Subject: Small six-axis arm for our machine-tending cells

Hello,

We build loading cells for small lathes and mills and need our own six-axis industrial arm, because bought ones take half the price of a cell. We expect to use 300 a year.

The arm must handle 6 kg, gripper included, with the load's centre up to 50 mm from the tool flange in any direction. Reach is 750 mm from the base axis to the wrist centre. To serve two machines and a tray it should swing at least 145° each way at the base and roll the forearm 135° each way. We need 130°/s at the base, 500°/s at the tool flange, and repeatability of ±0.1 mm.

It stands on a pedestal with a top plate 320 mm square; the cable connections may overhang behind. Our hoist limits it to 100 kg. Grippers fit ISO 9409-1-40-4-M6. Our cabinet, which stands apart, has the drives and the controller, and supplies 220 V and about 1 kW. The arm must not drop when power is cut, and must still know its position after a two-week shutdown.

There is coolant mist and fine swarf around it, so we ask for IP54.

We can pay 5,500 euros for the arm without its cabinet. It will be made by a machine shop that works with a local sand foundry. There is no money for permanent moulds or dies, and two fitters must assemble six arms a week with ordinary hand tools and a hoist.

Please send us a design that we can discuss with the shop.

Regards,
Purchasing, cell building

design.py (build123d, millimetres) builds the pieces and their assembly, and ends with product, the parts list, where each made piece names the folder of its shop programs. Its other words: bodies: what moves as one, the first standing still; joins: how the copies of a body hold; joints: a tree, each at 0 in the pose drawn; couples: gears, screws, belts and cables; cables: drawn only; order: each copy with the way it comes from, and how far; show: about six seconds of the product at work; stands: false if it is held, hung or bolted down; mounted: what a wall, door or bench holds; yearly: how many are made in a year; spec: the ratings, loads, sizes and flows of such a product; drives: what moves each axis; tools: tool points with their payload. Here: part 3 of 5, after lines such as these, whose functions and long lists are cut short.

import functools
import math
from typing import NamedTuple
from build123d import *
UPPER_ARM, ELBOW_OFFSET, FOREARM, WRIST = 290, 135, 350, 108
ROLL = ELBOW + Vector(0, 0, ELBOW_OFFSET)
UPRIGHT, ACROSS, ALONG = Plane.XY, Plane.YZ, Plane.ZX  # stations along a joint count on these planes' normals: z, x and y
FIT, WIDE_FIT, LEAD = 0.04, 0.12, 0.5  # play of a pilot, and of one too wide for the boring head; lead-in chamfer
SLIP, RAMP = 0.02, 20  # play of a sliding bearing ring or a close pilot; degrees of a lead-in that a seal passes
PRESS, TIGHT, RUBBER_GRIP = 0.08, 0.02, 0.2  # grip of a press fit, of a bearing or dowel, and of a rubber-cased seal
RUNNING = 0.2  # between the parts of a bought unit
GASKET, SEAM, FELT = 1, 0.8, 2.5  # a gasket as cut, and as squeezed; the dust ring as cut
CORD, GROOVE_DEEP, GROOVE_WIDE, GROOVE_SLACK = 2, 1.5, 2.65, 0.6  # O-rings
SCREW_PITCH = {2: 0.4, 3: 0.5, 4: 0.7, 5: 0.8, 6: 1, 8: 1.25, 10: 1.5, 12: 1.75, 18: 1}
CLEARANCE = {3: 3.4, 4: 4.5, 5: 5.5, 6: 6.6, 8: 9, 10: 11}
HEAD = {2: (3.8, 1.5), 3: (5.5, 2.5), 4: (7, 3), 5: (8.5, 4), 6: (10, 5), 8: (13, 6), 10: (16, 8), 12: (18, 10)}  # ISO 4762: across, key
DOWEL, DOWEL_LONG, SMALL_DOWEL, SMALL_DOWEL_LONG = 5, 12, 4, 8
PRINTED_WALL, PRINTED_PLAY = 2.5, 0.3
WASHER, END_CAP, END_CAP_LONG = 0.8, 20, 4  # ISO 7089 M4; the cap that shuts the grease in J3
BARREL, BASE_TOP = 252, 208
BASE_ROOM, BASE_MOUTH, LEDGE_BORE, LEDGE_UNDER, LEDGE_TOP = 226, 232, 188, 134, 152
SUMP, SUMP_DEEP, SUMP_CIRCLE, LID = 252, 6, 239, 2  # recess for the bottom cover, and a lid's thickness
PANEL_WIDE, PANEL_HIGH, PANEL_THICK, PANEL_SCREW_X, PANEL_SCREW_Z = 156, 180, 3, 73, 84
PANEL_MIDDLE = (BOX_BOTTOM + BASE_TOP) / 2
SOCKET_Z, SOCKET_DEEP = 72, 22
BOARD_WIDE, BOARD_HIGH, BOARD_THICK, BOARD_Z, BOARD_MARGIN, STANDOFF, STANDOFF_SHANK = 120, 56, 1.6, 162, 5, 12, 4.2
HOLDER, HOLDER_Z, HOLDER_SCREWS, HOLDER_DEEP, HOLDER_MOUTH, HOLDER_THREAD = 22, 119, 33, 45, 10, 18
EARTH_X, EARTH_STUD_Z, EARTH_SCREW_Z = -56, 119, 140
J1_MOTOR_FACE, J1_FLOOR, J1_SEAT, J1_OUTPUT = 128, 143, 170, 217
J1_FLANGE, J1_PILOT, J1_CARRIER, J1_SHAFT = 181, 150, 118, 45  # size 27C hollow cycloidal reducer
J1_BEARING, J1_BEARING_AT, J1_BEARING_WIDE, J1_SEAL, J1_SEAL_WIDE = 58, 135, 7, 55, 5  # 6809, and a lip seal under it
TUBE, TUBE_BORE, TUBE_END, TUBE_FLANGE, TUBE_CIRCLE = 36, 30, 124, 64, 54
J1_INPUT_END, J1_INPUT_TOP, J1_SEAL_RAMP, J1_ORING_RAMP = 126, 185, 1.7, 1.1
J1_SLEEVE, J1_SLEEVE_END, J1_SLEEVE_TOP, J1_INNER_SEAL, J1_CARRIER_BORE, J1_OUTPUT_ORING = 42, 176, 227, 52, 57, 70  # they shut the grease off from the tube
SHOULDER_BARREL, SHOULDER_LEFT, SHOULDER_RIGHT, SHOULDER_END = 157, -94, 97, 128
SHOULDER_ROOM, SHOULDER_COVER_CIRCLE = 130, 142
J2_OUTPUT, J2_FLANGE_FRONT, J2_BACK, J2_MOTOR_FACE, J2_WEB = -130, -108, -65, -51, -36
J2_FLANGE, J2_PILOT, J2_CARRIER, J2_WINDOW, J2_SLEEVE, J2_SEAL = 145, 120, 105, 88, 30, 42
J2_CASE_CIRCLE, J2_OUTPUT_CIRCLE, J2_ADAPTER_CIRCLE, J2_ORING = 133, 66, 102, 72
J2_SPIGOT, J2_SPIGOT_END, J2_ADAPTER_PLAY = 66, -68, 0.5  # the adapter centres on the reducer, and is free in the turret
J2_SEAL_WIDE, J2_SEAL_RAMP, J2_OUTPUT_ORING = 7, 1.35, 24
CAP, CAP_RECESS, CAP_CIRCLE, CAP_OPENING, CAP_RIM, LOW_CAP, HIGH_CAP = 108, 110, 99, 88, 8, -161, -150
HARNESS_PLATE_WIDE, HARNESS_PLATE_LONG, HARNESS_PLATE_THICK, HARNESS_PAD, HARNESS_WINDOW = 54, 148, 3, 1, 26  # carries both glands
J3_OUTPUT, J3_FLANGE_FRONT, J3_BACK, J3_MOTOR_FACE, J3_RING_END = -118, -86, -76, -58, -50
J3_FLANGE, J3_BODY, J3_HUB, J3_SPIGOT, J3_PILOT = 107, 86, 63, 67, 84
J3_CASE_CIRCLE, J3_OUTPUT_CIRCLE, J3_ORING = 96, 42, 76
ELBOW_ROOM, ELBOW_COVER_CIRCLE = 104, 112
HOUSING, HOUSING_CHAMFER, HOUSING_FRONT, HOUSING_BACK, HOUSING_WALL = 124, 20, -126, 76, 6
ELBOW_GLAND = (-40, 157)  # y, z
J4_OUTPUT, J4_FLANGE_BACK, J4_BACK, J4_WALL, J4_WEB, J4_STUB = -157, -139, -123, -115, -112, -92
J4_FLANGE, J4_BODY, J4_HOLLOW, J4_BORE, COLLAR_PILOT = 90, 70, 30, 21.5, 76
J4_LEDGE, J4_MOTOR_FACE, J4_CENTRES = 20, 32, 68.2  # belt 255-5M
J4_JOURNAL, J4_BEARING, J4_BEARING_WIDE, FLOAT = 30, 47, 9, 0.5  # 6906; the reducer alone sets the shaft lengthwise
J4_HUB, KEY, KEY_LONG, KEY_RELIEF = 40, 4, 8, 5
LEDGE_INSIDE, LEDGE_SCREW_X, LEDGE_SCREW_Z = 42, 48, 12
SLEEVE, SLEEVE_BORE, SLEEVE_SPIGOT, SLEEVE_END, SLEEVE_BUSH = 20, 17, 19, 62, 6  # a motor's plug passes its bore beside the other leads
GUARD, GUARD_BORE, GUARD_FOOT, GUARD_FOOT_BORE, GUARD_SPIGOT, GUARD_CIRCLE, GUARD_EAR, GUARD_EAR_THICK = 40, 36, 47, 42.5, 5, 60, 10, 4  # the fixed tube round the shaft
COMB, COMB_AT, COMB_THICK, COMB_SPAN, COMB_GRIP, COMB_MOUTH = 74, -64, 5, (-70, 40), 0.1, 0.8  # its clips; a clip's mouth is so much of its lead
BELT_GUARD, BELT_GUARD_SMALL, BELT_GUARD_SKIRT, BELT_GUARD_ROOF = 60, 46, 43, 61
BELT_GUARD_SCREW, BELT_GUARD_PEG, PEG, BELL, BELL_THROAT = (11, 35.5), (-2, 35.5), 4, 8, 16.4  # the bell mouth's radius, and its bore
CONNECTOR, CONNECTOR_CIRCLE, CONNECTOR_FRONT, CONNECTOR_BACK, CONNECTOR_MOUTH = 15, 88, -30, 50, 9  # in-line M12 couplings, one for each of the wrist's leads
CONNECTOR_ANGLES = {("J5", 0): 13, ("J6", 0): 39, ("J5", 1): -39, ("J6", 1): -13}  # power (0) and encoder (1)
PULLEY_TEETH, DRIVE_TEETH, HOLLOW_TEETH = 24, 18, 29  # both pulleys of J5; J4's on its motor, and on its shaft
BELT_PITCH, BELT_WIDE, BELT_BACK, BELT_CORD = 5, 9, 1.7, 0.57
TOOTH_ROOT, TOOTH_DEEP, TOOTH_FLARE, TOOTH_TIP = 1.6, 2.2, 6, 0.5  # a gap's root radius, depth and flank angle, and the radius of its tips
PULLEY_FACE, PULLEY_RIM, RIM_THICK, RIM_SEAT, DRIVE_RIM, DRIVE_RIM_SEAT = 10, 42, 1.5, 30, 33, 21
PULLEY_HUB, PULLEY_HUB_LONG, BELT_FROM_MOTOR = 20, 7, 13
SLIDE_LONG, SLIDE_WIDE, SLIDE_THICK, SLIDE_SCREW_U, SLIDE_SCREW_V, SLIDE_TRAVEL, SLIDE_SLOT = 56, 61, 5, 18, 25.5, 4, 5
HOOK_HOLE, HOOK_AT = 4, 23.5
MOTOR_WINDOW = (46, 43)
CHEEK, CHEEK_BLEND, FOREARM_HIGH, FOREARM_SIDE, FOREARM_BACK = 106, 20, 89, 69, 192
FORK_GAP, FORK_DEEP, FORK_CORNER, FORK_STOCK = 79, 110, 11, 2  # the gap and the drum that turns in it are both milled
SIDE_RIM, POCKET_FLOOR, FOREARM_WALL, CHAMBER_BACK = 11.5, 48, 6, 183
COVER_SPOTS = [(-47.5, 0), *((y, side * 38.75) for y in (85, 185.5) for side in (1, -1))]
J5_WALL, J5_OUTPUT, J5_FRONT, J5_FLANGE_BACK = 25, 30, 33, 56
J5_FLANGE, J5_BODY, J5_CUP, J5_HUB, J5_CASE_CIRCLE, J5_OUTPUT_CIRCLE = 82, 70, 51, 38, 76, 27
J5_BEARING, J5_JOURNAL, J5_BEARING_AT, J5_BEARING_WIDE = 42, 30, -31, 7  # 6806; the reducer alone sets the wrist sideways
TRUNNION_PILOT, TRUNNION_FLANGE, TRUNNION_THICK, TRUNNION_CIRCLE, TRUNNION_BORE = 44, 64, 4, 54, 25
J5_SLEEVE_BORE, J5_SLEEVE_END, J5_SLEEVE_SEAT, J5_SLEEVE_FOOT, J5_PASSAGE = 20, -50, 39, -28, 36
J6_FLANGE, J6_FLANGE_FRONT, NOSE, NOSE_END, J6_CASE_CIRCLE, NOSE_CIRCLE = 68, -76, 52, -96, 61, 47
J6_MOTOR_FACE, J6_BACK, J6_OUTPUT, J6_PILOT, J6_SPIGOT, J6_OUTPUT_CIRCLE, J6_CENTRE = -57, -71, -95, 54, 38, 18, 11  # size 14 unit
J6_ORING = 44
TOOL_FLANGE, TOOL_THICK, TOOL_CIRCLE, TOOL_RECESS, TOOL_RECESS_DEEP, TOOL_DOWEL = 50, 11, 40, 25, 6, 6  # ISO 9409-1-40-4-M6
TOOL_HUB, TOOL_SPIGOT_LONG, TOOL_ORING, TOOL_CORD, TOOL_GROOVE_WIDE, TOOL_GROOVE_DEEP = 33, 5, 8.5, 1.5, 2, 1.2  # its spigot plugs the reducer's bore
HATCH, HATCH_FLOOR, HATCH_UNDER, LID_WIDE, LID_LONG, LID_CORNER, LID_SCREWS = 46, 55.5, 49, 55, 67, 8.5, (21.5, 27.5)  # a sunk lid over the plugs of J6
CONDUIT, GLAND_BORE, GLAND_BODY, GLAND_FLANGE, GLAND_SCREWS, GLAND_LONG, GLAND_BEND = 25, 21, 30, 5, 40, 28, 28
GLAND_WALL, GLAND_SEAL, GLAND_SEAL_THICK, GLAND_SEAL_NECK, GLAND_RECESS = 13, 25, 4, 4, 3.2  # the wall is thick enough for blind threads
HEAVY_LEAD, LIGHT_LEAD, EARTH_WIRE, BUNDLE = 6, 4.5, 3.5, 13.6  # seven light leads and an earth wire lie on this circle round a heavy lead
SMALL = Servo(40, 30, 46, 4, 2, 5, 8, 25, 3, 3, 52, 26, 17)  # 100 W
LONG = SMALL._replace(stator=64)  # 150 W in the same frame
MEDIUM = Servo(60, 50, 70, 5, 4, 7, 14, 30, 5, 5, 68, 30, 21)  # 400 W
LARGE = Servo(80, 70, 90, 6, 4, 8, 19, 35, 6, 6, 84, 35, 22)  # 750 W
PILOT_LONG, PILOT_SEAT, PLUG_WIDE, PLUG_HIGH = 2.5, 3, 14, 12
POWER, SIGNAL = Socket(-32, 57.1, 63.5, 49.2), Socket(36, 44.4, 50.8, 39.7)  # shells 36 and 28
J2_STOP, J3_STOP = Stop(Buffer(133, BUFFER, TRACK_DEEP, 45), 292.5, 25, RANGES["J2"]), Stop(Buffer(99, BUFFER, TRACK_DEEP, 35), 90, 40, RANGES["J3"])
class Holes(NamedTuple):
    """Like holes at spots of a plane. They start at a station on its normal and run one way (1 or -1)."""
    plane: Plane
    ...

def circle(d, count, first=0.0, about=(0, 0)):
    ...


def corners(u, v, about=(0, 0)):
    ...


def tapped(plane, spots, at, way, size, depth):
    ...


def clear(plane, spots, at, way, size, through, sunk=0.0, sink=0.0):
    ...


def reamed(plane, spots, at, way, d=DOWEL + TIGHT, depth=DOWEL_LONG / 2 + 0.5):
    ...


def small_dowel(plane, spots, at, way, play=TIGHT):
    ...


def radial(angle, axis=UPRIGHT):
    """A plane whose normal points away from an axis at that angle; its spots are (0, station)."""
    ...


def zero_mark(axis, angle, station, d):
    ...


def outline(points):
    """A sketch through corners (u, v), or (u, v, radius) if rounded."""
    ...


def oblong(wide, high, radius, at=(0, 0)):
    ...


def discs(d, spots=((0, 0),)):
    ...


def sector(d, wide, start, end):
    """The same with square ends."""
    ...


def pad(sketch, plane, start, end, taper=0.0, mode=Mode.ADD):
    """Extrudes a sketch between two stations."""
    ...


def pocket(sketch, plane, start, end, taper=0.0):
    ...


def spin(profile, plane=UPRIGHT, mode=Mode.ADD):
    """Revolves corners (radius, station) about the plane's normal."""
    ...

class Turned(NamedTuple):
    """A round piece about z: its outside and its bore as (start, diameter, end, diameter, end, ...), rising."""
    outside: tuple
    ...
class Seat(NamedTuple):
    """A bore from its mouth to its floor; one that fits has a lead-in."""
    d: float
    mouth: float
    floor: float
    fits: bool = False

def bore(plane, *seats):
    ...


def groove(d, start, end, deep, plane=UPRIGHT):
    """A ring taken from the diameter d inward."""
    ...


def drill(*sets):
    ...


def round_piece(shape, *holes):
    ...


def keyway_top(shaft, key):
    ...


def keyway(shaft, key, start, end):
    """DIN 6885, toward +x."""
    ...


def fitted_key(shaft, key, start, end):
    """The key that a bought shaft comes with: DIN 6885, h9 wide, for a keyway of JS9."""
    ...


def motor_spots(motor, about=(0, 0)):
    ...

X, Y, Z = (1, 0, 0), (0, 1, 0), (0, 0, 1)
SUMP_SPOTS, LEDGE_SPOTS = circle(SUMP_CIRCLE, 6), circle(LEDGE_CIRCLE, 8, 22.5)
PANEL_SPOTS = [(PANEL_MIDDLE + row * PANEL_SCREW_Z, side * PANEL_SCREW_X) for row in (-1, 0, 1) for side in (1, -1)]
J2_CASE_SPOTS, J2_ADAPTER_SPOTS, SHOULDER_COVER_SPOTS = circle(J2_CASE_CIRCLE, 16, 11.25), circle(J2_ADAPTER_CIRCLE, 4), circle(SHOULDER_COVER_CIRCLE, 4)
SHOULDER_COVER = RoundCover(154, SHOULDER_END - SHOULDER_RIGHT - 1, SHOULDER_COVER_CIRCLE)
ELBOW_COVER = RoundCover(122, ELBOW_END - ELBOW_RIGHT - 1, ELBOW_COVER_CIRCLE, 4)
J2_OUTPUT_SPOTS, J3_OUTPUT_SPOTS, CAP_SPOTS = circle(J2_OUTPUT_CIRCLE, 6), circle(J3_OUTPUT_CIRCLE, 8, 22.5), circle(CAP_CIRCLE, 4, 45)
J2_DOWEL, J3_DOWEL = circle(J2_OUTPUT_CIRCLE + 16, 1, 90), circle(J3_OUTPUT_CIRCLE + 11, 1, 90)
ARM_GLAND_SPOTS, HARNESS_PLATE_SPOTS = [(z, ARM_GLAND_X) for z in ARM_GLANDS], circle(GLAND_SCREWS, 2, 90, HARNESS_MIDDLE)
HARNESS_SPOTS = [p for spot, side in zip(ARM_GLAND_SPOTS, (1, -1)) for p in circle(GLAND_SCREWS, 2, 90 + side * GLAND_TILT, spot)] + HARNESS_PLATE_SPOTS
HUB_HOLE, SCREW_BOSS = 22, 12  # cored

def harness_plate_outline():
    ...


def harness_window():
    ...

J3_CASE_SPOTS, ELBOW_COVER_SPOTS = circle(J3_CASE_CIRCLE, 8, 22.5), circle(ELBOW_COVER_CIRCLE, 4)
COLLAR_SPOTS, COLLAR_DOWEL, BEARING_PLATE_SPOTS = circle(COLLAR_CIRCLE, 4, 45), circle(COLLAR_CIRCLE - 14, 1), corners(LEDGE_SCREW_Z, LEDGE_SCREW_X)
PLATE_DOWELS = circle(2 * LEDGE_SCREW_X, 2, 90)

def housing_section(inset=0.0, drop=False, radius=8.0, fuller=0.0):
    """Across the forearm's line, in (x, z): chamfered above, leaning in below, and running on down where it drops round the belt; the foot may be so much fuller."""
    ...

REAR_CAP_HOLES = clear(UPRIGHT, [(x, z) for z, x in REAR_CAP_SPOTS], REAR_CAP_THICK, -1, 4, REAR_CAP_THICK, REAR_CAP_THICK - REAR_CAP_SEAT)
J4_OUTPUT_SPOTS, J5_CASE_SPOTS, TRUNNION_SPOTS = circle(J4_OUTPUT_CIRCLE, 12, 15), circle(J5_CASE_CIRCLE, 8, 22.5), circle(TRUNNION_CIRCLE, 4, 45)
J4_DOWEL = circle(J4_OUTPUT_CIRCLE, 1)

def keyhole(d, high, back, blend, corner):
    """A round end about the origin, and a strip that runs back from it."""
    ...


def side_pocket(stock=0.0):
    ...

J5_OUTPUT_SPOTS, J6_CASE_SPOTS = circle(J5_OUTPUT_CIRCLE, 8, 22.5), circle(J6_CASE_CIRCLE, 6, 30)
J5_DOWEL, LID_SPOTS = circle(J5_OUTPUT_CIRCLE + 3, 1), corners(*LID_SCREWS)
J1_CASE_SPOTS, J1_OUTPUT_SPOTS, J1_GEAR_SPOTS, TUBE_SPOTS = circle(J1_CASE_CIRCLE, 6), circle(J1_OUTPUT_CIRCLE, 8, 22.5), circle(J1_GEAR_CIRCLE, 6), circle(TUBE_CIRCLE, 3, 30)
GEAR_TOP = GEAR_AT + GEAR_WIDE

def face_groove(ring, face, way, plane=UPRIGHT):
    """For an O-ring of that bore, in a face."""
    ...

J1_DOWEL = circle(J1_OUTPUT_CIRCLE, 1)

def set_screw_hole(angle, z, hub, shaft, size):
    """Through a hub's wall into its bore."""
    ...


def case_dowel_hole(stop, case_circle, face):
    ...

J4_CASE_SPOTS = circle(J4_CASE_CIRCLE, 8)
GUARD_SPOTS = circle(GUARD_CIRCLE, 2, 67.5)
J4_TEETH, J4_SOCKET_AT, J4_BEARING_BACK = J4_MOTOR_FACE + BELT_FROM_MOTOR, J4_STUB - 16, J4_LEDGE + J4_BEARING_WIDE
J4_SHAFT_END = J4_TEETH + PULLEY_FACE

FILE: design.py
J4_SHAFT = Turned((J4_SOCKET_AT, J4_HUB, J4_STUB + 4, J4_JOURNAL + 3, J4_LEDGE, J4_JOURNAL, J4_BEARING_BACK, J4_JOURNAL - FIT, J4_SHAFT_END), (J4_SOCKET_AT, J4_HOLLOW, J4_STUB, J4_BORE, J4_SHAFT_END))
J4_SHAFT_SETS = [set_screw_hole(angle, J4_STUB - 8, J4_HUB, J4_HOLLOW, 5) for angle in (90, 180)]
KEY_AT, KEY_SEAT_FLOOR = J4_BEARING_BACK + 2 + KEY_LONG / 2, keyway_top(J4_JOURNAL, KEY) - 0.3 - KEY


def keyway_relief(floor):
    """The slotting tool runs out into this hole at the floor of a hub's bore."""
    return Holes(radial(0), [(0, floor - KEY_RELIEF / 2)], J4_HUB / 2, -1, KEY_RELIEF, (J4_HUB - J4_JOURNAL) / 2 + 1)


def key_outline(wide, station=0):
    with BuildSketch() as sketch:
        with Locations((0, station)):
            SlotOverall(KEY_LONG, wide, rotation=90)
    return sketch.sketch


def make_j4_shaft():
    """Keyed on the reducer's input, and under its pulley; of aluminium, since the motor speeds it up with every move."""
    with BuildPart() as part:
        spin(J4_SHAFT.profile())
        keyway(J4_HOLLOW, KEY, J4_SOCKET_AT, J4_STUB - KEY_RELIEF / 2)
        pocket(key_outline(KEY, KEY_AT), radial(0), KEY_SEAT_FLOOR, J4_JOURNAL)
        drill(*J4_SHAFT_SETS, keyway_relief(J4_STUB))
    return part.part


J4_SLEEVE = Turned((CHAMBER_BACK - FOREARM, SLEEVE_SPIGOT + PRESS / 2, J4_OUTPUT, SLEEVE - FIT, SLEEVE_END), (CHAMBER_BACK - FOREARM, SLEEVE_BORE, SLEEVE_END))


def make_j4_sleeve():
    """Guards the wrist's cables inside the spinning shaft"""
    return round_piece(J4_SLEEVE)


J4_MOTOR_AT = (-J4_CENTRES, 0)
BEARING_PLATE_HOLES = clear(UPRIGHT, BEARING_PLATE_SPOTS, J4_MOTOR_FACE, -1, 5, J4_MOTOR_FACE - J4_LEDGE)
PLATE_DOWEL_HOLES = reamed(UPRIGHT, PLATE_DOWELS, J4_LEDGE, 1, DOWEL - TIGHT)
J4_SLIDE_THREADS = tapped(UPRIGHT, corners(SLIDE_SCREW_U, SLIDE_SCREW_V, J4_MOTOR_AT), J4_MOTOR_FACE, -1, 4, J4_MOTOR_FACE - J4_LEDGE + 1.5)
PLATE_EARTH_THREAD = tapped(UPRIGHT, [(-14, -34)], J4_MOTOR_FACE, -1, 5, J4_MOTOR_FACE - J4_LEDGE + 1.7)
CONNECTOR_SPOTS = {lead: circle(CONNECTOR_CIRCLE, 1, angle)[0] for lead, angle in CONNECTOR_ANGLES.items()}
J4_BEARING_SEAT, J4_BEARING_CUT = Seat(J4_BEARING + SLIP, J4_LEDGE, J4_MOTOR_FACE + 0.5, True), J4_BEARING - 5  # the pulley passes through it
BELT_GUARD_SPOTS, PEG_SPOTS = ([(u, side * v) for side in (1, -1)] for u, v in (BELT_GUARD_SCREW, BELT_GUARD_PEG))
BELT_GUARD_THREADS = tapped(UPRIGHT, BELT_GUARD_SPOTS, J4_MOTOR_FACE, -1, 4, J4_MOTOR_FACE - J4_LEDGE + 1.5)
PEG_HOLES = Holes(UPRIGHT, PEG_SPOTS, J4_LEDGE, 1, PEG + 0.2, J4_MOTOR_FACE - J4_LEDGE + 0.5)


def bearing_plate_outline():
    """A round head with a keyhole for each coupling, an ear for each ledge, and a tail for the motor."""
    side, ear, waist, foot = LEDGE_SCREW_X + 6, LEDGE_SCREW_Z + 7, SLIDE_WIDE / 2, -J4_CENTRES - SLIDE_LONG / 2 - 2
    half = [(ear, side, 5), (-ear, side, 5), (-ear - 13, waist, 10), (foot, waist, 5)]
    with BuildSketch() as sketch:
        add(outline([*half, *((u, -v, r) for u, v, r in reversed(half))]))
        with BuildSketch(mode=Mode.PRIVATE) as head:
            Circle((CONNECTOR_CIRCLE + CONNECTOR + 1) / 2)
            split(bisect_by=Plane.YZ)
        add(head.sketch)
        for angle in CONNECTOR_ANGLES.values():
            with PolarLocations(CONNECTOR_CIRCLE / 2, 1, angle):
                Circle((CONNECTOR - RUBBER_GRIP) / 2, mode=Mode.SUBTRACT)
                Rectangle(CONNECTOR, CONNECTOR_MOUTH, align=(Align.MIN, Align.CENTER), mode=Mode.SUBTRACT)
    return sketch.sketch


def bearing_plate_blank():
    with BuildPart() as part:
        pad(bearing_plate_outline(), UPRIGHT, J4_LEDGE, J4_MOTOR_FACE)
        pocket(oblong(*MOTOR_WINDOW, 3.5, J4_MOTOR_AT), UPRIGHT, J4_LEDGE, J4_MOTOR_FACE)
        pocket(discs(J4_BEARING_CUT), UPRIGHT, J4_LEDGE, J4_MOTOR_FACE)
    return part.part


def make_bearing_plate():
    """Carries the rear bearing of J4's shaft, its motor, and the couplings of the wrist's leads"""
    with BuildPart() as part:
        add(bearing_plate_blank())
        bore(UPRIGHT, J4_BEARING_SEAT)
        drill(BEARING_PLATE_HOLES, PLATE_DOWEL_HOLES, J4_SLIDE_THREADS, PLATE_EARTH_THREAD, BELT_GUARD_THREADS, PEG_HOLES)
    return part.part


SHAFT_GUARD = Turned((J4_WEB - GUARD_SPIGOT, GUARD_FOOT - PRINTED_PLAY, J4_STUB + 8, GUARD, J4_LEDGE - 1), (J4_WEB - GUARD_SPIGOT, GUARD_FOOT_BORE, J4_STUB + 5.5, GUARD_BORE, J4_LEDGE - 1))
GUARD_HOLES = clear(UPRIGHT, GUARD_SPOTS, J4_WEB + GUARD_EAR_THICK, -1, 3, GUARD_EAR_THICK)


def clip(spot, d, angle):
    """The eye that a lead snaps into, with its mouth toward that angle."""
    with BuildSketch() as sketch:
        with Locations(Location(spot, angle)):
            Circle((d - COMB_GRIP) / 2)
            Rectangle(3 * d, COMB_MOUTH * d, align=(Align.MIN, Align.CENTER))
    return sketch.sketch


def make_shaft_guard():
    """Stands still round the shaft, from the collar to the bearing. Its comb holds the leads of J4 and the wrist, and its fin those of J3"""
    places = {lead: (ELBOW_ENTRIES[lead] - ROLL, x) for lead, (x, _) in ELBOW_TURNS.items()}
    gland_y = ELBOW_GLAND[0]
    with BuildPart() as part:
        spin(SHAFT_GUARD.profile())
        with BuildSketch() as ears:
            with Locations(*(Location(spot, math.degrees(math.atan2(spot[1], spot[0]))) for spot in GUARD_SPOTS)):
                Circle(GUARD_EAR / 2)
                Rectangle((GUARD_CIRCLE - GUARD_FOOT) / 2 + 1.5, GUARD_EAR, align=(Align.MAX, Align.CENTER))
        pad(ears.sketch, UPRIGHT, J4_WEB, J4_WEB + GUARD_EAR_THICK)
        with BuildSketch() as comb:
            add(sector((COMB + GUARD - 1) / 2, (COMB - GUARD + 1) / 2, *COMB_SPAN))
            fillet([v for v in comb.vertices() if math.hypot(v.X, v.Y) > GUARD / 2], 1.5)
            for (joint, _), (entry, x) in places.items():
                if joint != "J3":
                    add(clip((entry.Z, x), LIGHT_LEAD, math.degrees(math.atan2(x, entry.Z))), mode=Mode.SUBTRACT)
        pad(comb.sketch, UPRIGHT, COMB_AT - COMB_THICK / 2, COMB_AT + COMB_THICK / 2)
        with BuildSketch() as fin:
            add(outline([(1 - GUARD / 2, gland_y - 6), (1 - GUARD / 2, gland_y + 6), (1 - COMB / 2, gland_y + 6, 2), (1 - COMB / 2, gland_y - 6, 2)]))
            for which, (d, angle) in enumerate(((HEAVY_LEAD, 90), (LIGHT_LEAD, -90))):
                entry, x = places["J3", which]
                add(clip((x, entry.Y), d, angle), mode=Mode.SUBTRACT)
        pad(fin.sketch, ACROSS, -COMB_THICK / 2, COMB_THICK / 2)
        drill(GUARD_HOLES)
    return part.part


BELT_GUARD_HOLES = clear(UPRIGHT, BELT_GUARD_SPOTS, J4_MOTOR_FACE + GUARD_EAR_THICK, -1, 4, GUARD_EAR_THICK)


def wrap(first, second, centres):
    """The outline round two circles, the first at the origin and the second along x."""
    ahead, angle = 180 * (centres < 0), math.degrees(math.acos((first - second) / 2 / abs(centres)))
    with BuildSketch() as sketch:
        with BuildLine():
            near, far = CenterArc((0, 0), first / 2, ahead + angle, 360 - 2 * angle), CenterArc((centres, 0), second / 2, ahead - angle, 2 * angle)
            Line(near @ 1, far @ 0)
            Line(far @ 1, near @ 0)
        make_face()
    return sketch.sketch

def make_belt_guard():
    """Keeps the wrist's leads off the belt of J4. The sleeve's rear end turns in its bush. The leads are pushed in through the slit at its top,
    and leave backward by its bell mouth, which stands still with them"""
    under, throat, bush, lip = BELT_GUARD_ROOF - PRINTED_WALL, BELL_THROAT / 2, (SLEEVE + PRINTED_PLAY) / 2, SLEEVE_END + FLOAT
    start, end, side = BELT_GUARD_PEG[0] - GUARD_EAR / 2, BELT_GUARD_SCREW[0] + GUARD_EAR / 2, BELT_GUARD_SCREW[1] + GUARD_EAR / 2
    with BuildPart() as part:
        pad(wrap(BELT_GUARD, BELT_GUARD_SMALL, -J4_CENTRES), UPRIGHT, J4_MOTOR_FACE, BELT_GUARD_ROOF)
        fillet(part.edges().group_by(Axis.Z)[-1], 2)
        pocket(oblong(2 * J4_CENTRES, 2 * BELT_GUARD, 0, (start - J4_CENTRES, 0)), UPRIGHT, J4_MOTOR_FACE, BELT_GUARD_SKIRT)
        pad(oblong(end - start, 2 * side, 4, ((start + end) / 2, 0)), UPRIGHT, J4_MOTOR_FACE, J4_MOTOR_FACE + GUARD_EAR_THICK)
        pocket(wrap(BELT_GUARD - 2 * PRINTED_WALL, BELT_GUARD_SMALL - 2 * PRINTED_WALL, -J4_CENTRES), UPRIGHT, J4_MOTOR_FACE, under)
        pocket(discs(2 * bush + PRINTED_WALL), UPRIGHT, under, BELT_GUARD_ROOF)
        spin([(bush, SLEEVE_END - SLEEVE_BUSH + LEAD), (bush + LEAD, SLEEVE_END - SLEEVE_BUSH), (throat + BELL + PRINTED_WALL, SLEEVE_END - SLEEVE_BUSH), (throat + BELL + PRINTED_WALL, lip + BELL + 1, 2),
              (throat, lip + BELL + 1, BELL), (throat, lip), (bush, lip)])
        pocket(oblong(BELT_GUARD, COMB_MOUTH * LIGHT_LEAD, 0, (BELT_GUARD / 2, 0)), UPRIGHT, J4_MOTOR_FACE, lip + BELL + 1)
        with BuildPart(mode=Mode.PRIVATE) as peg:
            spin(Turned((J4_MOTOR_FACE - 1.5 * PEG, PEG, J4_MOTOR_FACE + 1)).profile())
        with Locations(*PEG_SPOTS):
            add(peg.part)
        drill(BELT_GUARD_HOLES)
    return part.part


# ================================================================ pulleys: z = 0 where the teeth begin
def tips(teeth):
    """A pulley's outside diameter."""
    return round(teeth * BELT_PITCH / math.pi - 2 * BELT_CORD, 2)


def motor_pulley(teeth, rim, seat):
    """With one rim, and a seat for the other."""
    start, end = -RIM_THICK - PULLEY_HUB_LONG, PULLEY_FACE + RIM_THICK
    return Turned((start, PULLEY_HUB, -RIM_THICK, rim, 0, tips(teeth), PULLEY_FACE, seat + PRESS, end), (start, SMALL.shaft, end), 0.3)


SMALL_PULLEY, DRIVE_PULLEY = motor_pulley(PULLEY_TEETH, PULLEY_RIM, RIM_SEAT), motor_pulley(DRIVE_TEETH, DRIVE_RIM, DRIVE_RIM_SEAT)
PULLEY_RIM_RING, DRIVE_RIM_RING = (Turned((0, rim, RIM_THICK), (0, seat, RIM_THICK), 0) for rim, seat in ((PULLEY_RIM, RIM_SEAT), (DRIVE_RIM, DRIVE_RIM_SEAT)))
HOLLOW_HUB_END = J4_BEARING_BACK - J4_TEETH
HOLLOW_PULLEY = Turned((HOLLOW_HUB_END, J4_JOURNAL + 4, HOLLOW_HUB_END + 1, J4_HUB, 0, tips(HOLLOW_TEETH), PULLEY_FACE), (HOLLOW_HUB_END, J4_JOURNAL, PULLEY_FACE), 0.3)
SMALL_PULLEY_SET = set_screw_hole(180, -RIM_THICK - PULLEY_HUB_LONG / 2, PULLEY_HUB, SMALL.shaft, 3)
HOLLOW_PULLEY_SETS = [set_screw_hole(angle, -7, J4_HUB, J4_JOURNAL, 4) for angle in (90, 180)]


@functools.cache
def pulley_section(teeth):
    """HTD 5M, with a gap on +x."""
    flare, root = math.radians(TOOTH_FLARE), tips(teeth) / 2 - TOOTH_DEEP + TOOTH_ROOT
    flank = Vector(root - TOOTH_ROOT * math.sin(flare), TOOTH_ROOT * math.cos(flare))
    mouth = flank + Vector(math.cos(flare), math.sin(flare)) * TOOTH_DEEP
    with BuildSketch() as gap:
        with BuildLine():
            ThreePointArc(flank, (root - TOOTH_ROOT, 0), (flank.X, -flank.Y))
            Polyline(flank, mouth, (mouth.X, -mouth.Y), (flank.X, -flank.Y))
        make_face()
    with BuildSketch() as sketch:
        Circle(tips(teeth) / 2)
        with PolarLocations(0, teeth):
            add(gap.sketch, mode=Mode.SUBTRACT)
        fillet([v for v in sketch.vertices() if math.hypot(v.X, v.Y) > tips(teeth) / 2 - 0.01], TOOTH_TIP)
    return sketch.sketch


def pulley(shape, teeth, key, *holes):
    with BuildPart() as part:
        spin(shape.profile())
        pocket(discs(tips(teeth) + 1) - pulley_section(teeth), UPRIGHT, 0, PULLEY_FACE)
        keyway(shape.inside[1], key, shape.outside[0], shape.outside[-1])
        drill(*holes)
    return part.part


def make_small_pulley():
    return pulley(SMALL_PULLEY, PULLEY_TEETH, SMALL.key, SMALL_PULLEY_SET)


def make_drive_pulley():
    return pulley(DRIVE_PULLEY, DRIVE_TEETH, LONG.key, SMALL_PULLEY_SET)


def make_hollow_pulley():
    return pulley(HOLLOW_PULLEY, HOLLOW_TEETH, KEY, *HOLLOW_PULLEY_SETS)


def make_pulley_rim():
    return round_piece(PULLEY_RIM_RING)


def make_drive_rim():
    return round_piece(DRIVE_RIM_RING)


# ================================================================ J5 trunnion and sleeve, tool flange
TRUNNION_BACK = -POCKET_FLOOR - TRUNNION_THICK
TRUNNION = Turned((TRUNNION_BACK, TRUNNION_FLANGE, -POCKET_FLOOR, TRUNNION_PILOT - FIT, -FORK_GAP / 2, J5_JOURNAL + 3, J5_BEARING_AT - J5_BEARING_WIDE - FLOAT, J5_JOURNAL - FIT, J5_BEARING_AT),
                  (TRUNNION_BACK, TRUNNION_BORE, J5_BEARING_AT))
TRUNNION_HOLES = clear(UPRIGHT, TRUNNION_SPOTS, TRUNNION_BACK, 1, 4, TRUNNION_THICK)
J5_SLEEVE = Turned((J5_SLEEVE_END, TRUNNION_BORE - 1, J5_BEARING_AT + FLOAT, J5_SLEEVE_SEAT + PRESS / 2, J5_SLEEVE_FOOT), (J5_SLEEVE_END, J5_SLEEVE_BORE, J5_SLEEVE_FOOT), 0.4)
J6_OUTPUT_SPOTS, J6_DOWEL = circle(J6_OUTPUT_CIRCLE, 6), circle(TOOL_HUB - 6, 1, 90)
TOOL_SPIGOT_END, TOOL_GROOVE = J6_OUTPUT + TOOL_SPIGOT_LONG, J6_OUTPUT + (TOOL_SPIGOT_LONG - TOOL_GROOVE_WIDE) / 2
TOOL_FACE = Turned((-WRIST, TOOL_FLANGE - 0.02, TOOL_THICK - WRIST, TOOL_HUB, J6_OUTPUT, J6_CENTRE - FIT, TOOL_SPIGOT_END), (-WRIST, TOOL_RECESS, TOOL_RECESS_DEEP - WRIST, 0, TOOL_SPIGOT_END))
J6_OUTPUT_HOLES = clear(UPRIGHT, J6_OUTPUT_SPOTS, TOOL_RECESS_DEEP - WRIST, 1, 3, WRIST + J6_OUTPUT - TOOL_RECESS_DEEP, 3)
J6_DOWEL_HOLE = small_dowel(UPRIGHT, J6_DOWEL, J6_OUTPUT, -1)
TOOL_HOLES = (J6_OUTPUT_HOLES, tapped(UPRIGHT, circle(TOOL_CIRCLE, 4, 45), -WRIST, 1, 6, TOOL_THICK + 2), reamed(UPRIGHT, circle(TOOL_CIRCLE, 1, -90), -WRIST, 1, TOOL_DOWEL, 7),
              J6_DOWEL_HOLE, zero_mark(UPRIGHT, 90, TOOL_THICK / 2 - WRIST, TOOL_FLANGE))


def make_trunnion():
    return round_piece(TRUNNION, TRUNNION_HOLES)


def make_j5_sleeve():
    """Turns with the wrist inside the trunnion, and carries the leads of J6 out to their coil"""
    return round_piece(J5_SLEEVE)


def make_tool_flange():
    with BuildPart() as part:
        spin(TOOL_FACE.profile())
        groove(J6_CENTRE, TOOL_GROOVE, TOOL_GROOVE + TOOL_GROOVE_WIDE, TOOL_GROOVE_DEEP)
        drill(*TOOL_HOLES)
    return part.part


def sheet(shape, thick, *openings):
    with BuildPart() as part:
        pad(shape, UPRIGHT, 0, thick)
        for opening in openings:
            pocket(opening, UPRIGHT, 0, thick)
    return part.part


def make_bottom_cover():
    return sheet(discs(SUMP - 1), LID, discs(CLEARANCE[4], SUMP_SPOTS))


def make_bottom_gasket():
    return sheet(discs(SUMP - 1), GASKET, discs(BASE_ROOM), discs(CLEARANCE[4], SUMP_SPOTS))


def make_dust_ring():
    return sheet(discs(BARREL - 7), FELT, discs(BASE_MOUTH))


# the connector plate and its gasket are sketched in (z, x) of the base, their z pointing back
SOCKET_SCREW_SPOTS = [p for socket in (POWER, SIGNAL) for p in corners(socket.screws / 2, socket.screws / 2, (SOCKET_Z, socket.x))]
STANDOFF_SPOTS = corners(BOARD_HIGH / 2 - BOARD_MARGIN, BOARD_WIDE / 2 - BOARD_MARGIN, (BOARD_Z, 0))
HOLDER_SPOT, STUD_SPOT = (HOLDER_Z, 0), (EARTH_STUD_Z, EARTH_X)
HOLDER_SCREW_SPOTS = circle(HOLDER_SCREWS, 2, 90, HOLDER_SPOT)
PANEL_DRILLINGS = Holes(UPRIGHT, STANDOFF_SPOTS, 0, 1, STANDOFF_SHANK, PANEL_THICK + 0.5), Holes(UPRIGHT, [STUD_SPOT], 0, 1, 5, PANEL_THICK + 0.5)


def panel_outline():
    return oblong(PANEL_HIGH, PANEL_WIDE, 3, (PANEL_MIDDLE, 0))


def panel_openings():
    return (discs(CLEARANCE[5], PANEL_SPOTS), *(discs(socket.shell + 0.6, [(SOCKET_Z, socket.x)]) for socket in (POWER, SIGNAL)), discs(HOLDER + 0.6, [HOLDER_SPOT]),
            discs(CLEARANCE[4], SOCKET_SCREW_SPOTS + HOLDER_SCREW_SPOTS))


def connector_plate_blank():
    return sheet(panel_outline(), PANEL_THICK, *panel_openings())


def make_connector_plate():
    with BuildPart() as part:
        add(connector_plate_blank())
        drill(*PANEL_DRILLINGS)
    return part.part


def make_connector_gasket():
    """Seals the plate to the base, and the sockets and the cell's holder to the plate; the earth lug lies on bare metal."""
    return sheet(panel_outline(), GASKET, *panel_openings(), oblong(BOARD_HIGH - 2, BOARD_WIDE + 6, 4, (BOARD_Z, 0)), oblong(14, 24, 4, (EARTH_STUD_Z, EARTH_X + 4)))


def make_shoulder_gasket():
    return sheet(discs(SHOULDER_COVER.d - 0.5), GASKET, discs(SHOULDER_ROOM), discs(CLEARANCE[4], SHOULDER_COVER_SPOTS))


def make_elbow_gasket():
    return sheet(discs(ELBOW_COVER.d - 0.5), GASKET, discs(ELBOW_ROOM), discs(CLEARANCE[4], ELBOW_COVER_SPOTS))


def make_rear_gasket():
    with BuildSketch() as opening:
        add(housing_section(HOUSING_WALL, True))
        add(discs(SCREW_BOSS, REAR_CAP_HOLES.spots), mode=Mode.SUBTRACT)
    return sheet(housing_section(0.2, True), GASKET, opening.sketch, discs(CLEARANCE[4], REAR_CAP_HOLES.spots))


def make_forearm_gasket():
    return sheet(keyhole(CHEEK - 0.4, FOREARM_HIGH - 0.4, FOREARM_BACK - 0.2, CHEEK_BLEND, 4), GASKET, side_pocket(), discs(CLEARANCE[3], COVER_SPOTS))


def make_hub_cap():
    return sheet(discs(CAP), LID, discs(CLEARANCE[4], CAP_SPOTS))


def make_hub_gasket():
    return sheet(discs(CAP), GASKET, discs(CAP_OPENING), discs(CLEARANCE[4], CAP_SPOTS))


def make_harness_plate():
    """Sketched in (z, x) of the upper arm. The leads are laid through both its glands on the bench, and it goes on with them."""
    return sheet(harness_plate_outline(), HARNESS_PLATE_THICK, discs(GLAND_BORE, ARM_GLAND_SPOTS), discs(CLEARANCE[4], HARNESS_SPOTS))


def make_harness_gasket():
    return sheet(harness_plate_outline(), GASKET, harness_window(), discs(CLEARANCE[4], HARNESS_SPOTS))


def make_wrist_lid():
    return sheet(oblong(LID_WIDE, LID_LONG, LID_CORNER), LID, discs(CLEARANCE[3], LID_SPOTS))


def make_wrist_gasket():
    return sheet(oblong(LID_WIDE, LID_LONG, LID_CORNER), GASKET, discs(HATCH), discs(CLEARANCE[3], LID_SPOTS))


SLIDE_THREADS = tapped(UPRIGHT, motor_spots(SMALL), 0, 1, SMALL.screw, SLIDE_THICK + 1.5)
HOOK_HOLES = Holes(UPRIGHT, circle(2 * HOOK_AT, 2), 0, 1, HOOK_HOLE, SLIDE_THICK + 0.5)


def motor_slide_blank():
    with BuildSketch() as slots:
        with Locations(*corners(SLIDE_SCREW_U, SLIDE_SCREW_V)):
            SlotCenterToCenter(SLIDE_TRAVEL, SLIDE_SLOT)
    return sheet(oblong(SLIDE_LONG, SLIDE_WIDE, 4), SLIDE_THICK, discs(SMALL.pilot + 0.3), slots.sketch)


def make_motor_slide():
    """Slides on its slots; a spring balance, hooked in its end, sets the belt's tension."""
    with BuildPart() as part:
        add(motor_slide_blank())
        drill(SLIDE_THREADS, HOOK_HOLES)
    return part.part


# the board that joins the six encoders to their socket and to the battery; x across, y up, parts on +z
BOARD_SPOTS = corners(BOARD_WIDE / 2 - BOARD_MARGIN, BOARD_HIGH / 2 - BOARD_MARGIN)
BOARD_HOLE, BOARD_CORNER = 3.2, 3
ENCODER_PLUGS, TRUNK_PLUG, SCREEN_PLUG, BATTERY_PLUG = [(-42.5 + 17 * k, 13) for k in range(6)], (SIGNAL.x - 6, -13), (SIGNAL.x + 8, -21), (-40, -15)


def make_encoder_board():
    return sheet(oblong(BOARD_WIDE, BOARD_HIGH, BOARD_CORNER), BOARD_THICK, discs(BOARD_HOLE, BOARD_SPOTS))


# ================================================================ bought: servo motors
def servo_section(motor):
    """Square, with a flute along each corner for its screw and key."""
    flute = HEAD[motor.screw][0] + 1.5
    with BuildSketch() as sketch:
        Rectangle(motor.frame, motor.frame)
        with PolarLocations(motor.circle / 2 + flute / 2, 4, 45):
            SlotCenterToCenter(flute, flute, mode=Mode.SUBTRACT)
    return sketch.sketch


def servo_holes(motor):
    return clear(UPRIGHT, motor_spots(motor), -motor.flange, 1, motor.screw, motor.flange)


def servo_end_thread(motor):
    return tapped(UPRIGHT, [(0, 0)], motor.shaft_long, -1, motor.end_screw, 2.5 * motor.end_screw)


def make_stator(motor):
    with BuildPart() as part:
        pad(oblong(motor.frame, motor.frame, motor.frame / 10), UPRIGHT, 0, -motor.flange)
        pad(servo_section(motor), UPRIGHT, -motor.flange, -motor.stator)
        pad(discs(motor.pilot - SLIP), UPRIGHT, 0, PILOT_LONG)
        pocket(discs(motor.shaft + RUNNING), UPRIGHT, PILOT_LONG, -motor.stator)
        pocket(discs(motor.frame / 2 + 1), UPRIGHT, -motor.flange - 4, 6 - motor.stator)
        drill(servo_holes(motor))
    return part.part


def make_rotor(motor):
    disc = -motor.stator - 6
    with BuildPart() as part:
        spin(Turned((-motor.length + 6, motor.shaft - FIT / 2, disc - 3, 0.65 * motor.frame, disc, motor.shaft - FIT / 2, 6 + RUNNING - motor.stator, motor.frame / 2, -motor.flange - 4 - RUNNING, motor.shaft - FIT / 2, motor.shaft_long)).profile())
        fitted_key(motor.shaft, motor.key, motor.shaft_long / 4, motor.shaft_long - 2)
        drill(servo_end_thread(motor))
    return part.part


def make_brake(motor):
    with BuildPart() as part:
        pad(servo_section(motor), UPRIGHT, -motor.stator, -motor.stator - motor.brake)
        pocket(discs(motor.shaft + 1), UPRIGHT, -motor.stator, -motor.stator - motor.brake)
        pocket(discs(0.65 * motor.frame + 1), UPRIGHT, -motor.stator - 5.5, -motor.stator - 9.5)
    return part.part


def servo_plugs(motor):
    """Where the power lead and the encoder lead enter their keyed plugs, and from which side."""
    if motor.frame == SMALL.frame:
        return [(Vector(PLUG_WIDE / 2, side * 7.5, -motor.length - 4), Vector(X)) for side in (-1, 1)]
    return [(Vector(motor.frame / 2 + PLUG_HIGH / 2, side * 9, -motor.stator - motor.brake), Vector(Z)) for side in (1, -1)]


def make_encoder(motor):
    """The encoder's cap, with both plugs."""
    front = -motor.stator - motor.brake
    with BuildPart() as part:
        spin(Turned((-motor.length, 0.75 * motor.frame, front), (-motor.length, 0, 3 - motor.length, 0.6 * motor.frame, front), 1).profile())
        for at, _ in servo_plugs(motor):
            if motor.frame == SMALL.frame:
                pad(oblong(PLUG_WIDE, 10, 2, (0, at.Y)), UPRIGHT, -motor.length, -motor.length - 8)
            else:
                pad(oblong(motor.frame / 5 + PLUG_HIGH, PLUG_WIDE, 2, (at.X - motor.frame / 10, at.Y)), UPRIGHT, front, 3 - motor.length)
    return part.part


J1_CASE_THREADS = tapped(UPRIGHT, J1_CASE_SPOTS, J1_SEAT, 1, 8, 16)
J1_OUTPUT_THREADS = tapped(UPRIGHT, J1_OUTPUT_SPOTS, J1_OUTPUT, -1, 8, 16)
J1_GEAR_THREADS = tapped(UPRIGHT, J1_GEAR_SPOTS, GEAR_TOP, 1, 4, 10)
J1_DOWEL_HOLE = reamed(UPRIGHT, J1_DOWEL, J1_OUTPUT, -1, DOWEL - TIGHT)
J1_GROOVE = J1_SEAT - 6.5


def make_j1_case():
    with BuildPart() as part:
        spin(Turned((J1_SEAT - 10, J1_PILOT - FIT, J1_SEAT, J1_FLANGE, J1_SEAT + 16, 136, J1_OUTPUT - 14), (J1_SEAT - 10, J1_CARRIER + RUNNING, J1_SEAT + 6, 128, J1_SEAT + 22, J1_CARRIER + RUNNING, J1_OUTPUT - 14)).profile())
        groove(J1_PILOT, J1_GROOVE, J1_GROOVE + GROOVE_WIDE, GROOVE_DEEP)
        drill(J1_CASE_THREADS)
    return part.part


def make_j1_carrier():
    with BuildPart() as part:
        spin(Turned((J1_SEAT - 9, J1_CARRIER - FIT, J1_SEAT + 6 + RUNNING, 128 - RUNNING, J1_SEAT + 22 - RUNNING, J1_CARRIER - FIT, J1_OUTPUT),
                    (J1_SEAT - 9, 66 + RUNNING, J1_SEAT + RUNNING, 60 + RUNNING, J1_INPUT_TOP + RUNNING, J1_CARRIER_BORE, J1_OUTPUT)).profile())
        face_groove(J1_OUTPUT_ORING, J1_OUTPUT, -1)
        drill(J1_OUTPUT_THREADS, J1_DOWEL_HOLE)
    return part.part


def make_j1_input():
    return round_piece(Turned((J1_INPUT_END, J1_SHAFT, J1_BEARING_AT + J1_BEARING_WIDE, J1_SHAFT - FIT, GEAR_TOP, 66, J1_SEAT, 60, J1_INPUT_TOP),
                              (J1_INPUT_END, TUBE + 2, J1_SLEEVE_END - 2, J1_SLEEVE + 2, J1_INPUT_TOP - J1_SEAL_WIDE, J1_INNER_SEAL, J1_INPUT_TOP), ramp=(J1_SHAFT, J1_INPUT_END, J1_SEAL_RAMP)), J1_GEAR_THREADS)


J2_CASE_HOLES = clear(UPRIGHT, J2_CASE_SPOTS, J2_FLANGE_FRONT, 1, 6, SHOULDER_LEFT - J2_FLANGE_FRONT)
J2_OUTPUT_THREADS = tapped(UPRIGHT, J2_OUTPUT_SPOTS, J2_OUTPUT, 1, 10, 19)
J2_DOWEL_HOLE = reamed(UPRIGHT, J2_DOWEL, J2_OUTPUT, 1, DOWEL - TIGHT)
J2_SHAFT_END = J2_MOTOR_FACE - LARGE.shaft_long
J2_INPUT_END = J2_SHAFT_END - 28


def make_j2_case():
    with BuildPart() as part:
        spin(Turned((J2_OUTPUT + 6, J2_PILOT, J2_FLANGE_FRONT, J2_FLANGE, SHOULDER_LEFT, J2_PILOT - FIT, J2_BACK),
                    (J2_OUTPUT + 6, J2_CARRIER + RUNNING, J2_FLANGE_FRONT, 112, SHOULDER_LEFT + 10, J2_CARRIER + RUNNING, J2_BACK - 4, J2_SPIGOT, J2_BACK)).profile())
        face_groove(J2_ORING, J2_BACK, -1)
        drill(J2_CASE_HOLES, case_dowel_hole(J2_STOP, J2_CASE_CIRCLE, J2_FLANGE_FRONT))
    return part.part


def make_j2_carrier():
    """Grease passes it through the gaps round its input."""
    back = J2_BACK - 4 - RUNNING
    with BuildPart() as part:
        spin(Turned((J2_OUTPUT, J2_CARRIER - FIT, J2_FLANGE_FRONT + RUNNING, 112 - RUNNING, SHOULDER_LEFT + 10 - RUNNING, J2_CARRIER - FIT, back), (J2_OUTPUT, 19, J2_SHAFT_END - 6.5, J2_SLEEVE + 3, back)).profile())
        face_groove(J2_OUTPUT_ORING, J2_OUTPUT, 1)
        drill(J2_OUTPUT_THREADS, J2_DOWEL_HOLE)
    return part.part


def input_member(outside, motor, shaft_end, ramp=()):
    """Keyed on the motor's shaft, which comes from +z, and drawn against its end by a screw."""
    with BuildPart() as part:
        spin(Turned(outside, (outside[0], CLEARANCE[motor.end_screw], shaft_end, motor.shaft, outside[-1]), 0.3, ramp).profile())
        keyway(motor.shaft, motor.key, shaft_end, outside[-1])
    return part.part


def make_j2_input():
    """It goes in on its motor, through the lip seal."""
    shoulder = J2_SHAFT_END - 5
    return input_member((J2_INPUT_END, 16, shoulder, J2_SLEEVE, J2_MOTOR_FACE - PILOT_SEAT), LARGE, J2_SHAFT_END, (J2_SLEEVE, shoulder, J2_SEAL_RAMP))


J3_CASE_HOLES = clear(UPRIGHT, J3_CASE_SPOTS, J3_FLANGE_FRONT, 1, 5, J3_BACK - J3_FLANGE_FRONT)
J3_OUTPUT_THREADS = tapped(UPRIGHT, J3_OUTPUT_SPOTS, J3_OUTPUT, 1, 8, 13)
J3_SHAFT_END = J3_MOTOR_FACE - MEDIUM.shaft_long
J3_INPUT_END = J3_SHAFT_END - 4
CUP = 1  # wall of a flexspline, with its teeth


def make_j3_case():
    with BuildPart() as part:
        spin(Turned((J3_OUTPUT + 4, J3_BODY, J3_FLANGE_FRONT, J3_FLANGE, J3_BACK, J3_SPIGOT - FIT, J3_BACK + 3),
                    (J3_OUTPUT + 4, J3_HUB + RUNNING, J3_OUTPUT + 7, 73, J3_OUTPUT + 15, J3_HUB + RUNNING, J3_BACK + 3)).profile())
        face_groove(J3_ORING, J3_BACK, -1)
        drill(J3_CASE_HOLES, case_dowel_hole(J3_STOP, J3_CASE_CIRCLE, J3_FLANGE_FRONT))
    return part.part


def make_j3_cup():
    return round_piece(Turned((J3_OUTPUT, J3_HUB - FIT, J3_OUTPUT + 7 + RUNNING, 73 - RUNNING, J3_OUTPUT + 15 - RUNNING, J3_HUB - FIT, J3_BACK), (J3_OUTPUT, END_CAP, J3_OUTPUT + 18, J3_HUB - 2 * CUP, J3_BACK), 0.3),
                       J3_OUTPUT_THREADS, reamed(UPRIGHT, J3_DOWEL, J3_OUTPUT, 1, DOWEL - TIGHT))


def make_j3_wave():
    return input_member((J3_INPUT_END, 26, J3_BACK - 10, J3_HUB - 2 * CUP - RUNNING, J3_BACK - 1, 26, J3_BACK + 8), MEDIUM, J3_SHAFT_END)


J4_OUTPUT_HOLES = clear(UPRIGHT, J4_OUTPUT_SPOTS, J4_FLANGE_BACK, -1, 3, J4_FLANGE_BACK - J4_OUTPUT)
J4_CASE_THREADS = tapped(UPRIGHT, J4_CASE_SPOTS, J4_BACK, -1, 4, 11)


def make_j4_case():
    front = J4_OUTPUT + 5
    return round_piece(Turned((front, 74, front + 8, J4_BODY - FIT, J4_BACK), (front, 52 + RUNNING, J4_BACK - 5, J4_HOLLOW + RUNNING, J4_BACK)), J4_CASE_THREADS)


def make_j4_hat():
    floor = J4_OUTPUT + 5 - RUNNING
    with BuildPart() as part:
        spin(Turned((J4_OUTPUT, J4_FLANGE - FIT, J4_FLANGE_BACK), (J4_OUTPUT, SLEEVE + 1, J4_OUTPUT + 1, J4_HOLLOW + RUNNING, floor, 74 + RUNNING, floor + 8 + 2 * RUNNING, J4_BODY + RUNNING, J4_FLANGE_BACK)).profile())
        spin(Turned((floor - 1, 52, J4_BACK - 6), (floor - 1, 52 - 2 * CUP, J4_BACK - 6), 0).profile())
        drill(J4_OUTPUT_HOLES, small_dowel(UPRIGHT, J4_DOWEL, J4_OUTPUT, 1, -TIGHT))
    return part.part


def make_j4_wave():
    front = J4_OUTPUT + 1 + RUNNING
    with BuildPart() as part:
        spin(Turned((front, J4_HOLLOW - FIT, J4_BACK - 14, 52 - 2 * CUP - RUNNING, J4_BACK - 5 - RUNNING, J4_HOLLOW - FIT, J4_STUB), (front, J4_BORE, J4_STUB)).profile())
        fitted_key(J4_HOLLOW, KEY, J4_SOCKET_AT + 1, J4_STUB - KEY_RELIEF)
    return part.part


J5_CASE_HOLES = clear(UPRIGHT, J5_CASE_SPOTS, J5_FLANGE_BACK, -1, 3, J5_FLANGE_BACK - POCKET_FLOOR)
J5_OUTPUT_THREADS = tapped(UPRIGHT, J5_OUTPUT_SPOTS, J5_OUTPUT, 1, 4, 8.2)
J5_TEETH = POCKET_FLOOR + BELT_FROM_MOTOR
J5_INPUT_END = J5_TEETH + PULLEY_FACE + RIM_THICK + PULLEY_HUB_LONG


def make_j5_case():
    back = J5_FLANGE_BACK + 2.5
    return round_piece(Turned((J5_FRONT, J5_BODY - FIT, POCKET_FLOOR, J5_FLANGE, J5_FLANGE_BACK, J5_CUP + 4, back),
                              (J5_FRONT, J5_CUP + RUNNING, J5_FRONT + 2, J5_CUP + 8, J5_FRONT + 8, J5_CUP + RUNNING, back - 4, 12 + RUNNING, back)), J5_CASE_HOLES)

def make_j5_cup():
    end = J5_FLANGE_BACK - 2
    return round_piece(Turned((J5_OUTPUT, J5_HUB - FIT, J5_FRONT, J5_CUP, J5_FRONT + 2 + RUNNING, J5_CUP + 8 - RUNNING, J5_FRONT + 8 - RUNNING, J5_CUP, end),
                              (J5_OUTPUT, 0, J5_OUTPUT + 12, 12 + RUNNING, J5_OUTPUT + 14, J5_CUP - 2 * CUP, end), 0.3), J5_OUTPUT_THREADS, small_dowel(UPRIGHT, J5_DOWEL, J5_OUTPUT, 1, -TIGHT))


def make_j5_wave():
    with BuildPart() as part:
        spin(Turned((J5_OUTPUT + 12 + RUNNING, 12, J5_FLANGE_BACK - 9, J5_CUP - 2 * CUP - RUNNING, J5_FLANGE_BACK - 1.5 - RUNNING, 12, J5_TEETH - RIM_THICK, SMALL.shaft - FIT / 2, J5_INPUT_END), (), 0.3).profile())
        fitted_key(SMALL.shaft, SMALL.key, J5_TEETH + 1, J5_INPUT_END - 2)
    return part.part


J6_CASE_HOLES = clear(UPRIGHT, J6_CASE_SPOTS, J6_FLANGE_FRONT, 1, 3, J6_BACK - J6_FLANGE_FRONT)
J6_OUTPUT_THREADS = tapped(UPRIGHT, J6_OUTPUT_SPOTS, J6_OUTPUT, 1, 3, 7)._replace(depth=8)
NOSE_THREADS = tapped(UPRIGHT, circle(NOSE_CIRCLE, 12, 15), NOSE_END + 3, 1, 2, 7)
J6_SHAFT_END = J6_MOTOR_FACE - SMALL.shaft_long
J6_INPUT_END = J6_SHAFT_END - 2


def make_j6_case():
    with BuildPart() as part:
        spin(Turned((NOSE_END, NOSE, J6_FLANGE_FRONT, J6_FLANGE, J6_BACK, J6_SPIGOT - FIT, J6_BACK + 3),
                    (NOSE_END, 35 + RUNNING, NOSE_END + 2, 41, NOSE_END + 7, 35 + RUNNING, J6_BACK + 3)).profile())
        with BuildSketch() as notches:
            with PolarLocations(NOSE_CIRCLE / 2 + 2, 12, 15):
                SlotCenterToCenter(4, 4.6)
        pocket(notches.sketch, UPRIGHT, NOSE_END, NOSE_THREADS.at)
        face_groove(J6_ORING, J6_BACK, -1)
        drill(J6_CASE_HOLES, NOSE_THREADS)
    return part.part


def make_j6_cup():
    return round_piece(Turned((J6_OUTPUT, 35, NOSE_END + 2 + RUNNING, 41 - RUNNING, NOSE_END + 7 - RUNNING, 35, J6_BACK - 1), (J6_OUTPUT, J6_CENTRE, J6_OUTPUT + 9.5, 35 - 2 * CUP, J6_BACK - 1), 0.3, (J6_CENTRE, J6_OUTPUT, LEAD)),
                       J6_OUTPUT_THREADS, small_dowel(UPRIGHT, J6_DOWEL, J6_OUTPUT, 1, -TIGHT))


def make_j6_wave():
    return input_member((J6_INPUT_END, 14, J6_BACK - 8, 35 - 2 * CUP - RUNNING, J6_BACK - 2, 14, J6_BACK + 6), SMALL, J6_SHAFT_END)


# ================================================================ bought: standard parts
def make_screw(standard, size, length):
    """ISO 4762 cap screw, ISO 7380 button head or ISO 4026 set screw."""
    r, tip, (head, key) = size / 2, 0.6 * SCREW_PITCH[size], HEAD[size]
    shank = [(0, -length), (r - tip, -length), (r, tip - length), (r, 0)]
    if standard == "ISO4762":
        top, crown = size, [(head / 2, 0), (head / 2, 0.9 * size), (0.45 * head, size)]
    elif standard == "ISO7380":
        top, key, crown = 0.55 * size, HEAD[size - 1][1] if size > 3 else 2, [(0.95 * size, 0), (0.95 * size, 0.08 * size), (0.86 * size, 0.22 * size), (0.45 * size, 0.55 * size)]
    else:
        top, key, crown = 0, size / 2, []
    with BuildPart() as part:
        spin([*shank, *crown, (0, top)])
        pocket(outline(circle(key / math.cos(math.pi / 6), 6)), UPRIGHT, top, top - (0.35 if standard == "ISO7380" else 0.5) * size)
    return part.part


def make_dowel(d, long):
    return round_piece(Turned((0, d, long)))


def make_key():
    """DIN 6885 A."""
    return sheet(key_outline(KEY - FIT / 2), KEY)


def make_buffer(buffer):
    """It runs on from +x."""
    return sheet(sector(buffer.circle, buffer.wide, 0, buffer.degrees(buffer.long)), buffer.high)


def make_bearing_ring(bore, outside, wide, inner):
    """Its bore is at the tight end of ISO 492."""
    middle = bore + 0.32 * (outside - bore)
    return round_piece(Turned((0, middle, wide), (0, bore - TIGHT / 2, wide), 0.3) if inner else Turned((0, outside, wide), (0, middle + 0.5, wide), 0.3))


def make_lip_seal(shaft, outside, wide):
    r, out = shaft / 2, (outside + RUBBER_GRIP) / 2
    with BuildPart() as part:
        spin([(r + 0.5, 0), (out, 0), (out, wide), (out - 1.2, wide), (out - 1.2, 1.2), (r + 1.6, 1.2), (r + 1.6, wide - 1), (r + 0.5, wide - 1), (r - 0.2, wide - 2), (r + 0.5, wide - 3)])
    return part.part


def make_end_cap():
    return round_piece(Turned((0, END_CAP + RUBBER_GRIP, END_CAP_LONG), (0, 0, 1.2, END_CAP - 2.4, END_CAP_LONG), 0.3))


def make_washer():
    """ISO 7089 M4."""
    return round_piece(Turned((0, 9, WASHER), (0, 4.3, WASHER), 0))


def make_o_ring(bore, cord=CORD):
    with BuildPart() as part:
        Torus((bore + cord) / 2, cord / 2)
    return part.part


def make_belt(first, second, centres):
    """Its back, which lies on the tips of two pulleys of so many teeth; its own teeth are left off"""
    with BuildPart() as part:
        pad(wrap(tips(first) + 2 * BELT_BACK, tips(second) + 2 * BELT_BACK, centres), UPRIGHT, (PULLEY_FACE - BELT_WIDE) / 2, (PULLEY_FACE + BELT_WIDE) / 2)
        pocket(wrap(tips(first), tips(second), centres), UPRIGHT, 0, PULLEY_FACE)
    return part.part


def belt_length(first, second, centres):
    return round(2 * centres + BELT_PITCH * (first + second) / 2 + (tips(second) - tips(first)) ** 2 / 4 / centres)


GLAND_HOLES = clear(UPRIGHT, circle(GLAND_SCREWS, 2, 90), GLAND_FLANGE, -1, 4, GLAND_FLANGE)
GLAND_TAIL = 10


def gland_flange():
    pad(oblong(GLAND_BODY, GLAND_SCREWS + 12, 10), UPRIGHT, 0, GLAND_FLANGE)
    pocket(discs(GLAND_BORE), UPRIGHT, 0, GLAND_FLANGE)
    pocket(discs(GLAND_SEAL), UPRIGHT, 0, GLAND_RECESS)
    drill(GLAND_HOLES)


def make_straight_gland():
    with BuildPart() as part:
        gland_flange()
        spin(Turned((GLAND_FLANGE, GLAND_BODY - 3, GLAND_LONG - 12, GLAND_BODY, GLAND_LONG), (GLAND_FLANGE, GLAND_BORE, GLAND_LONG - 12, CONDUIT + 0.2, GLAND_LONG), 0).profile())
    return part.part
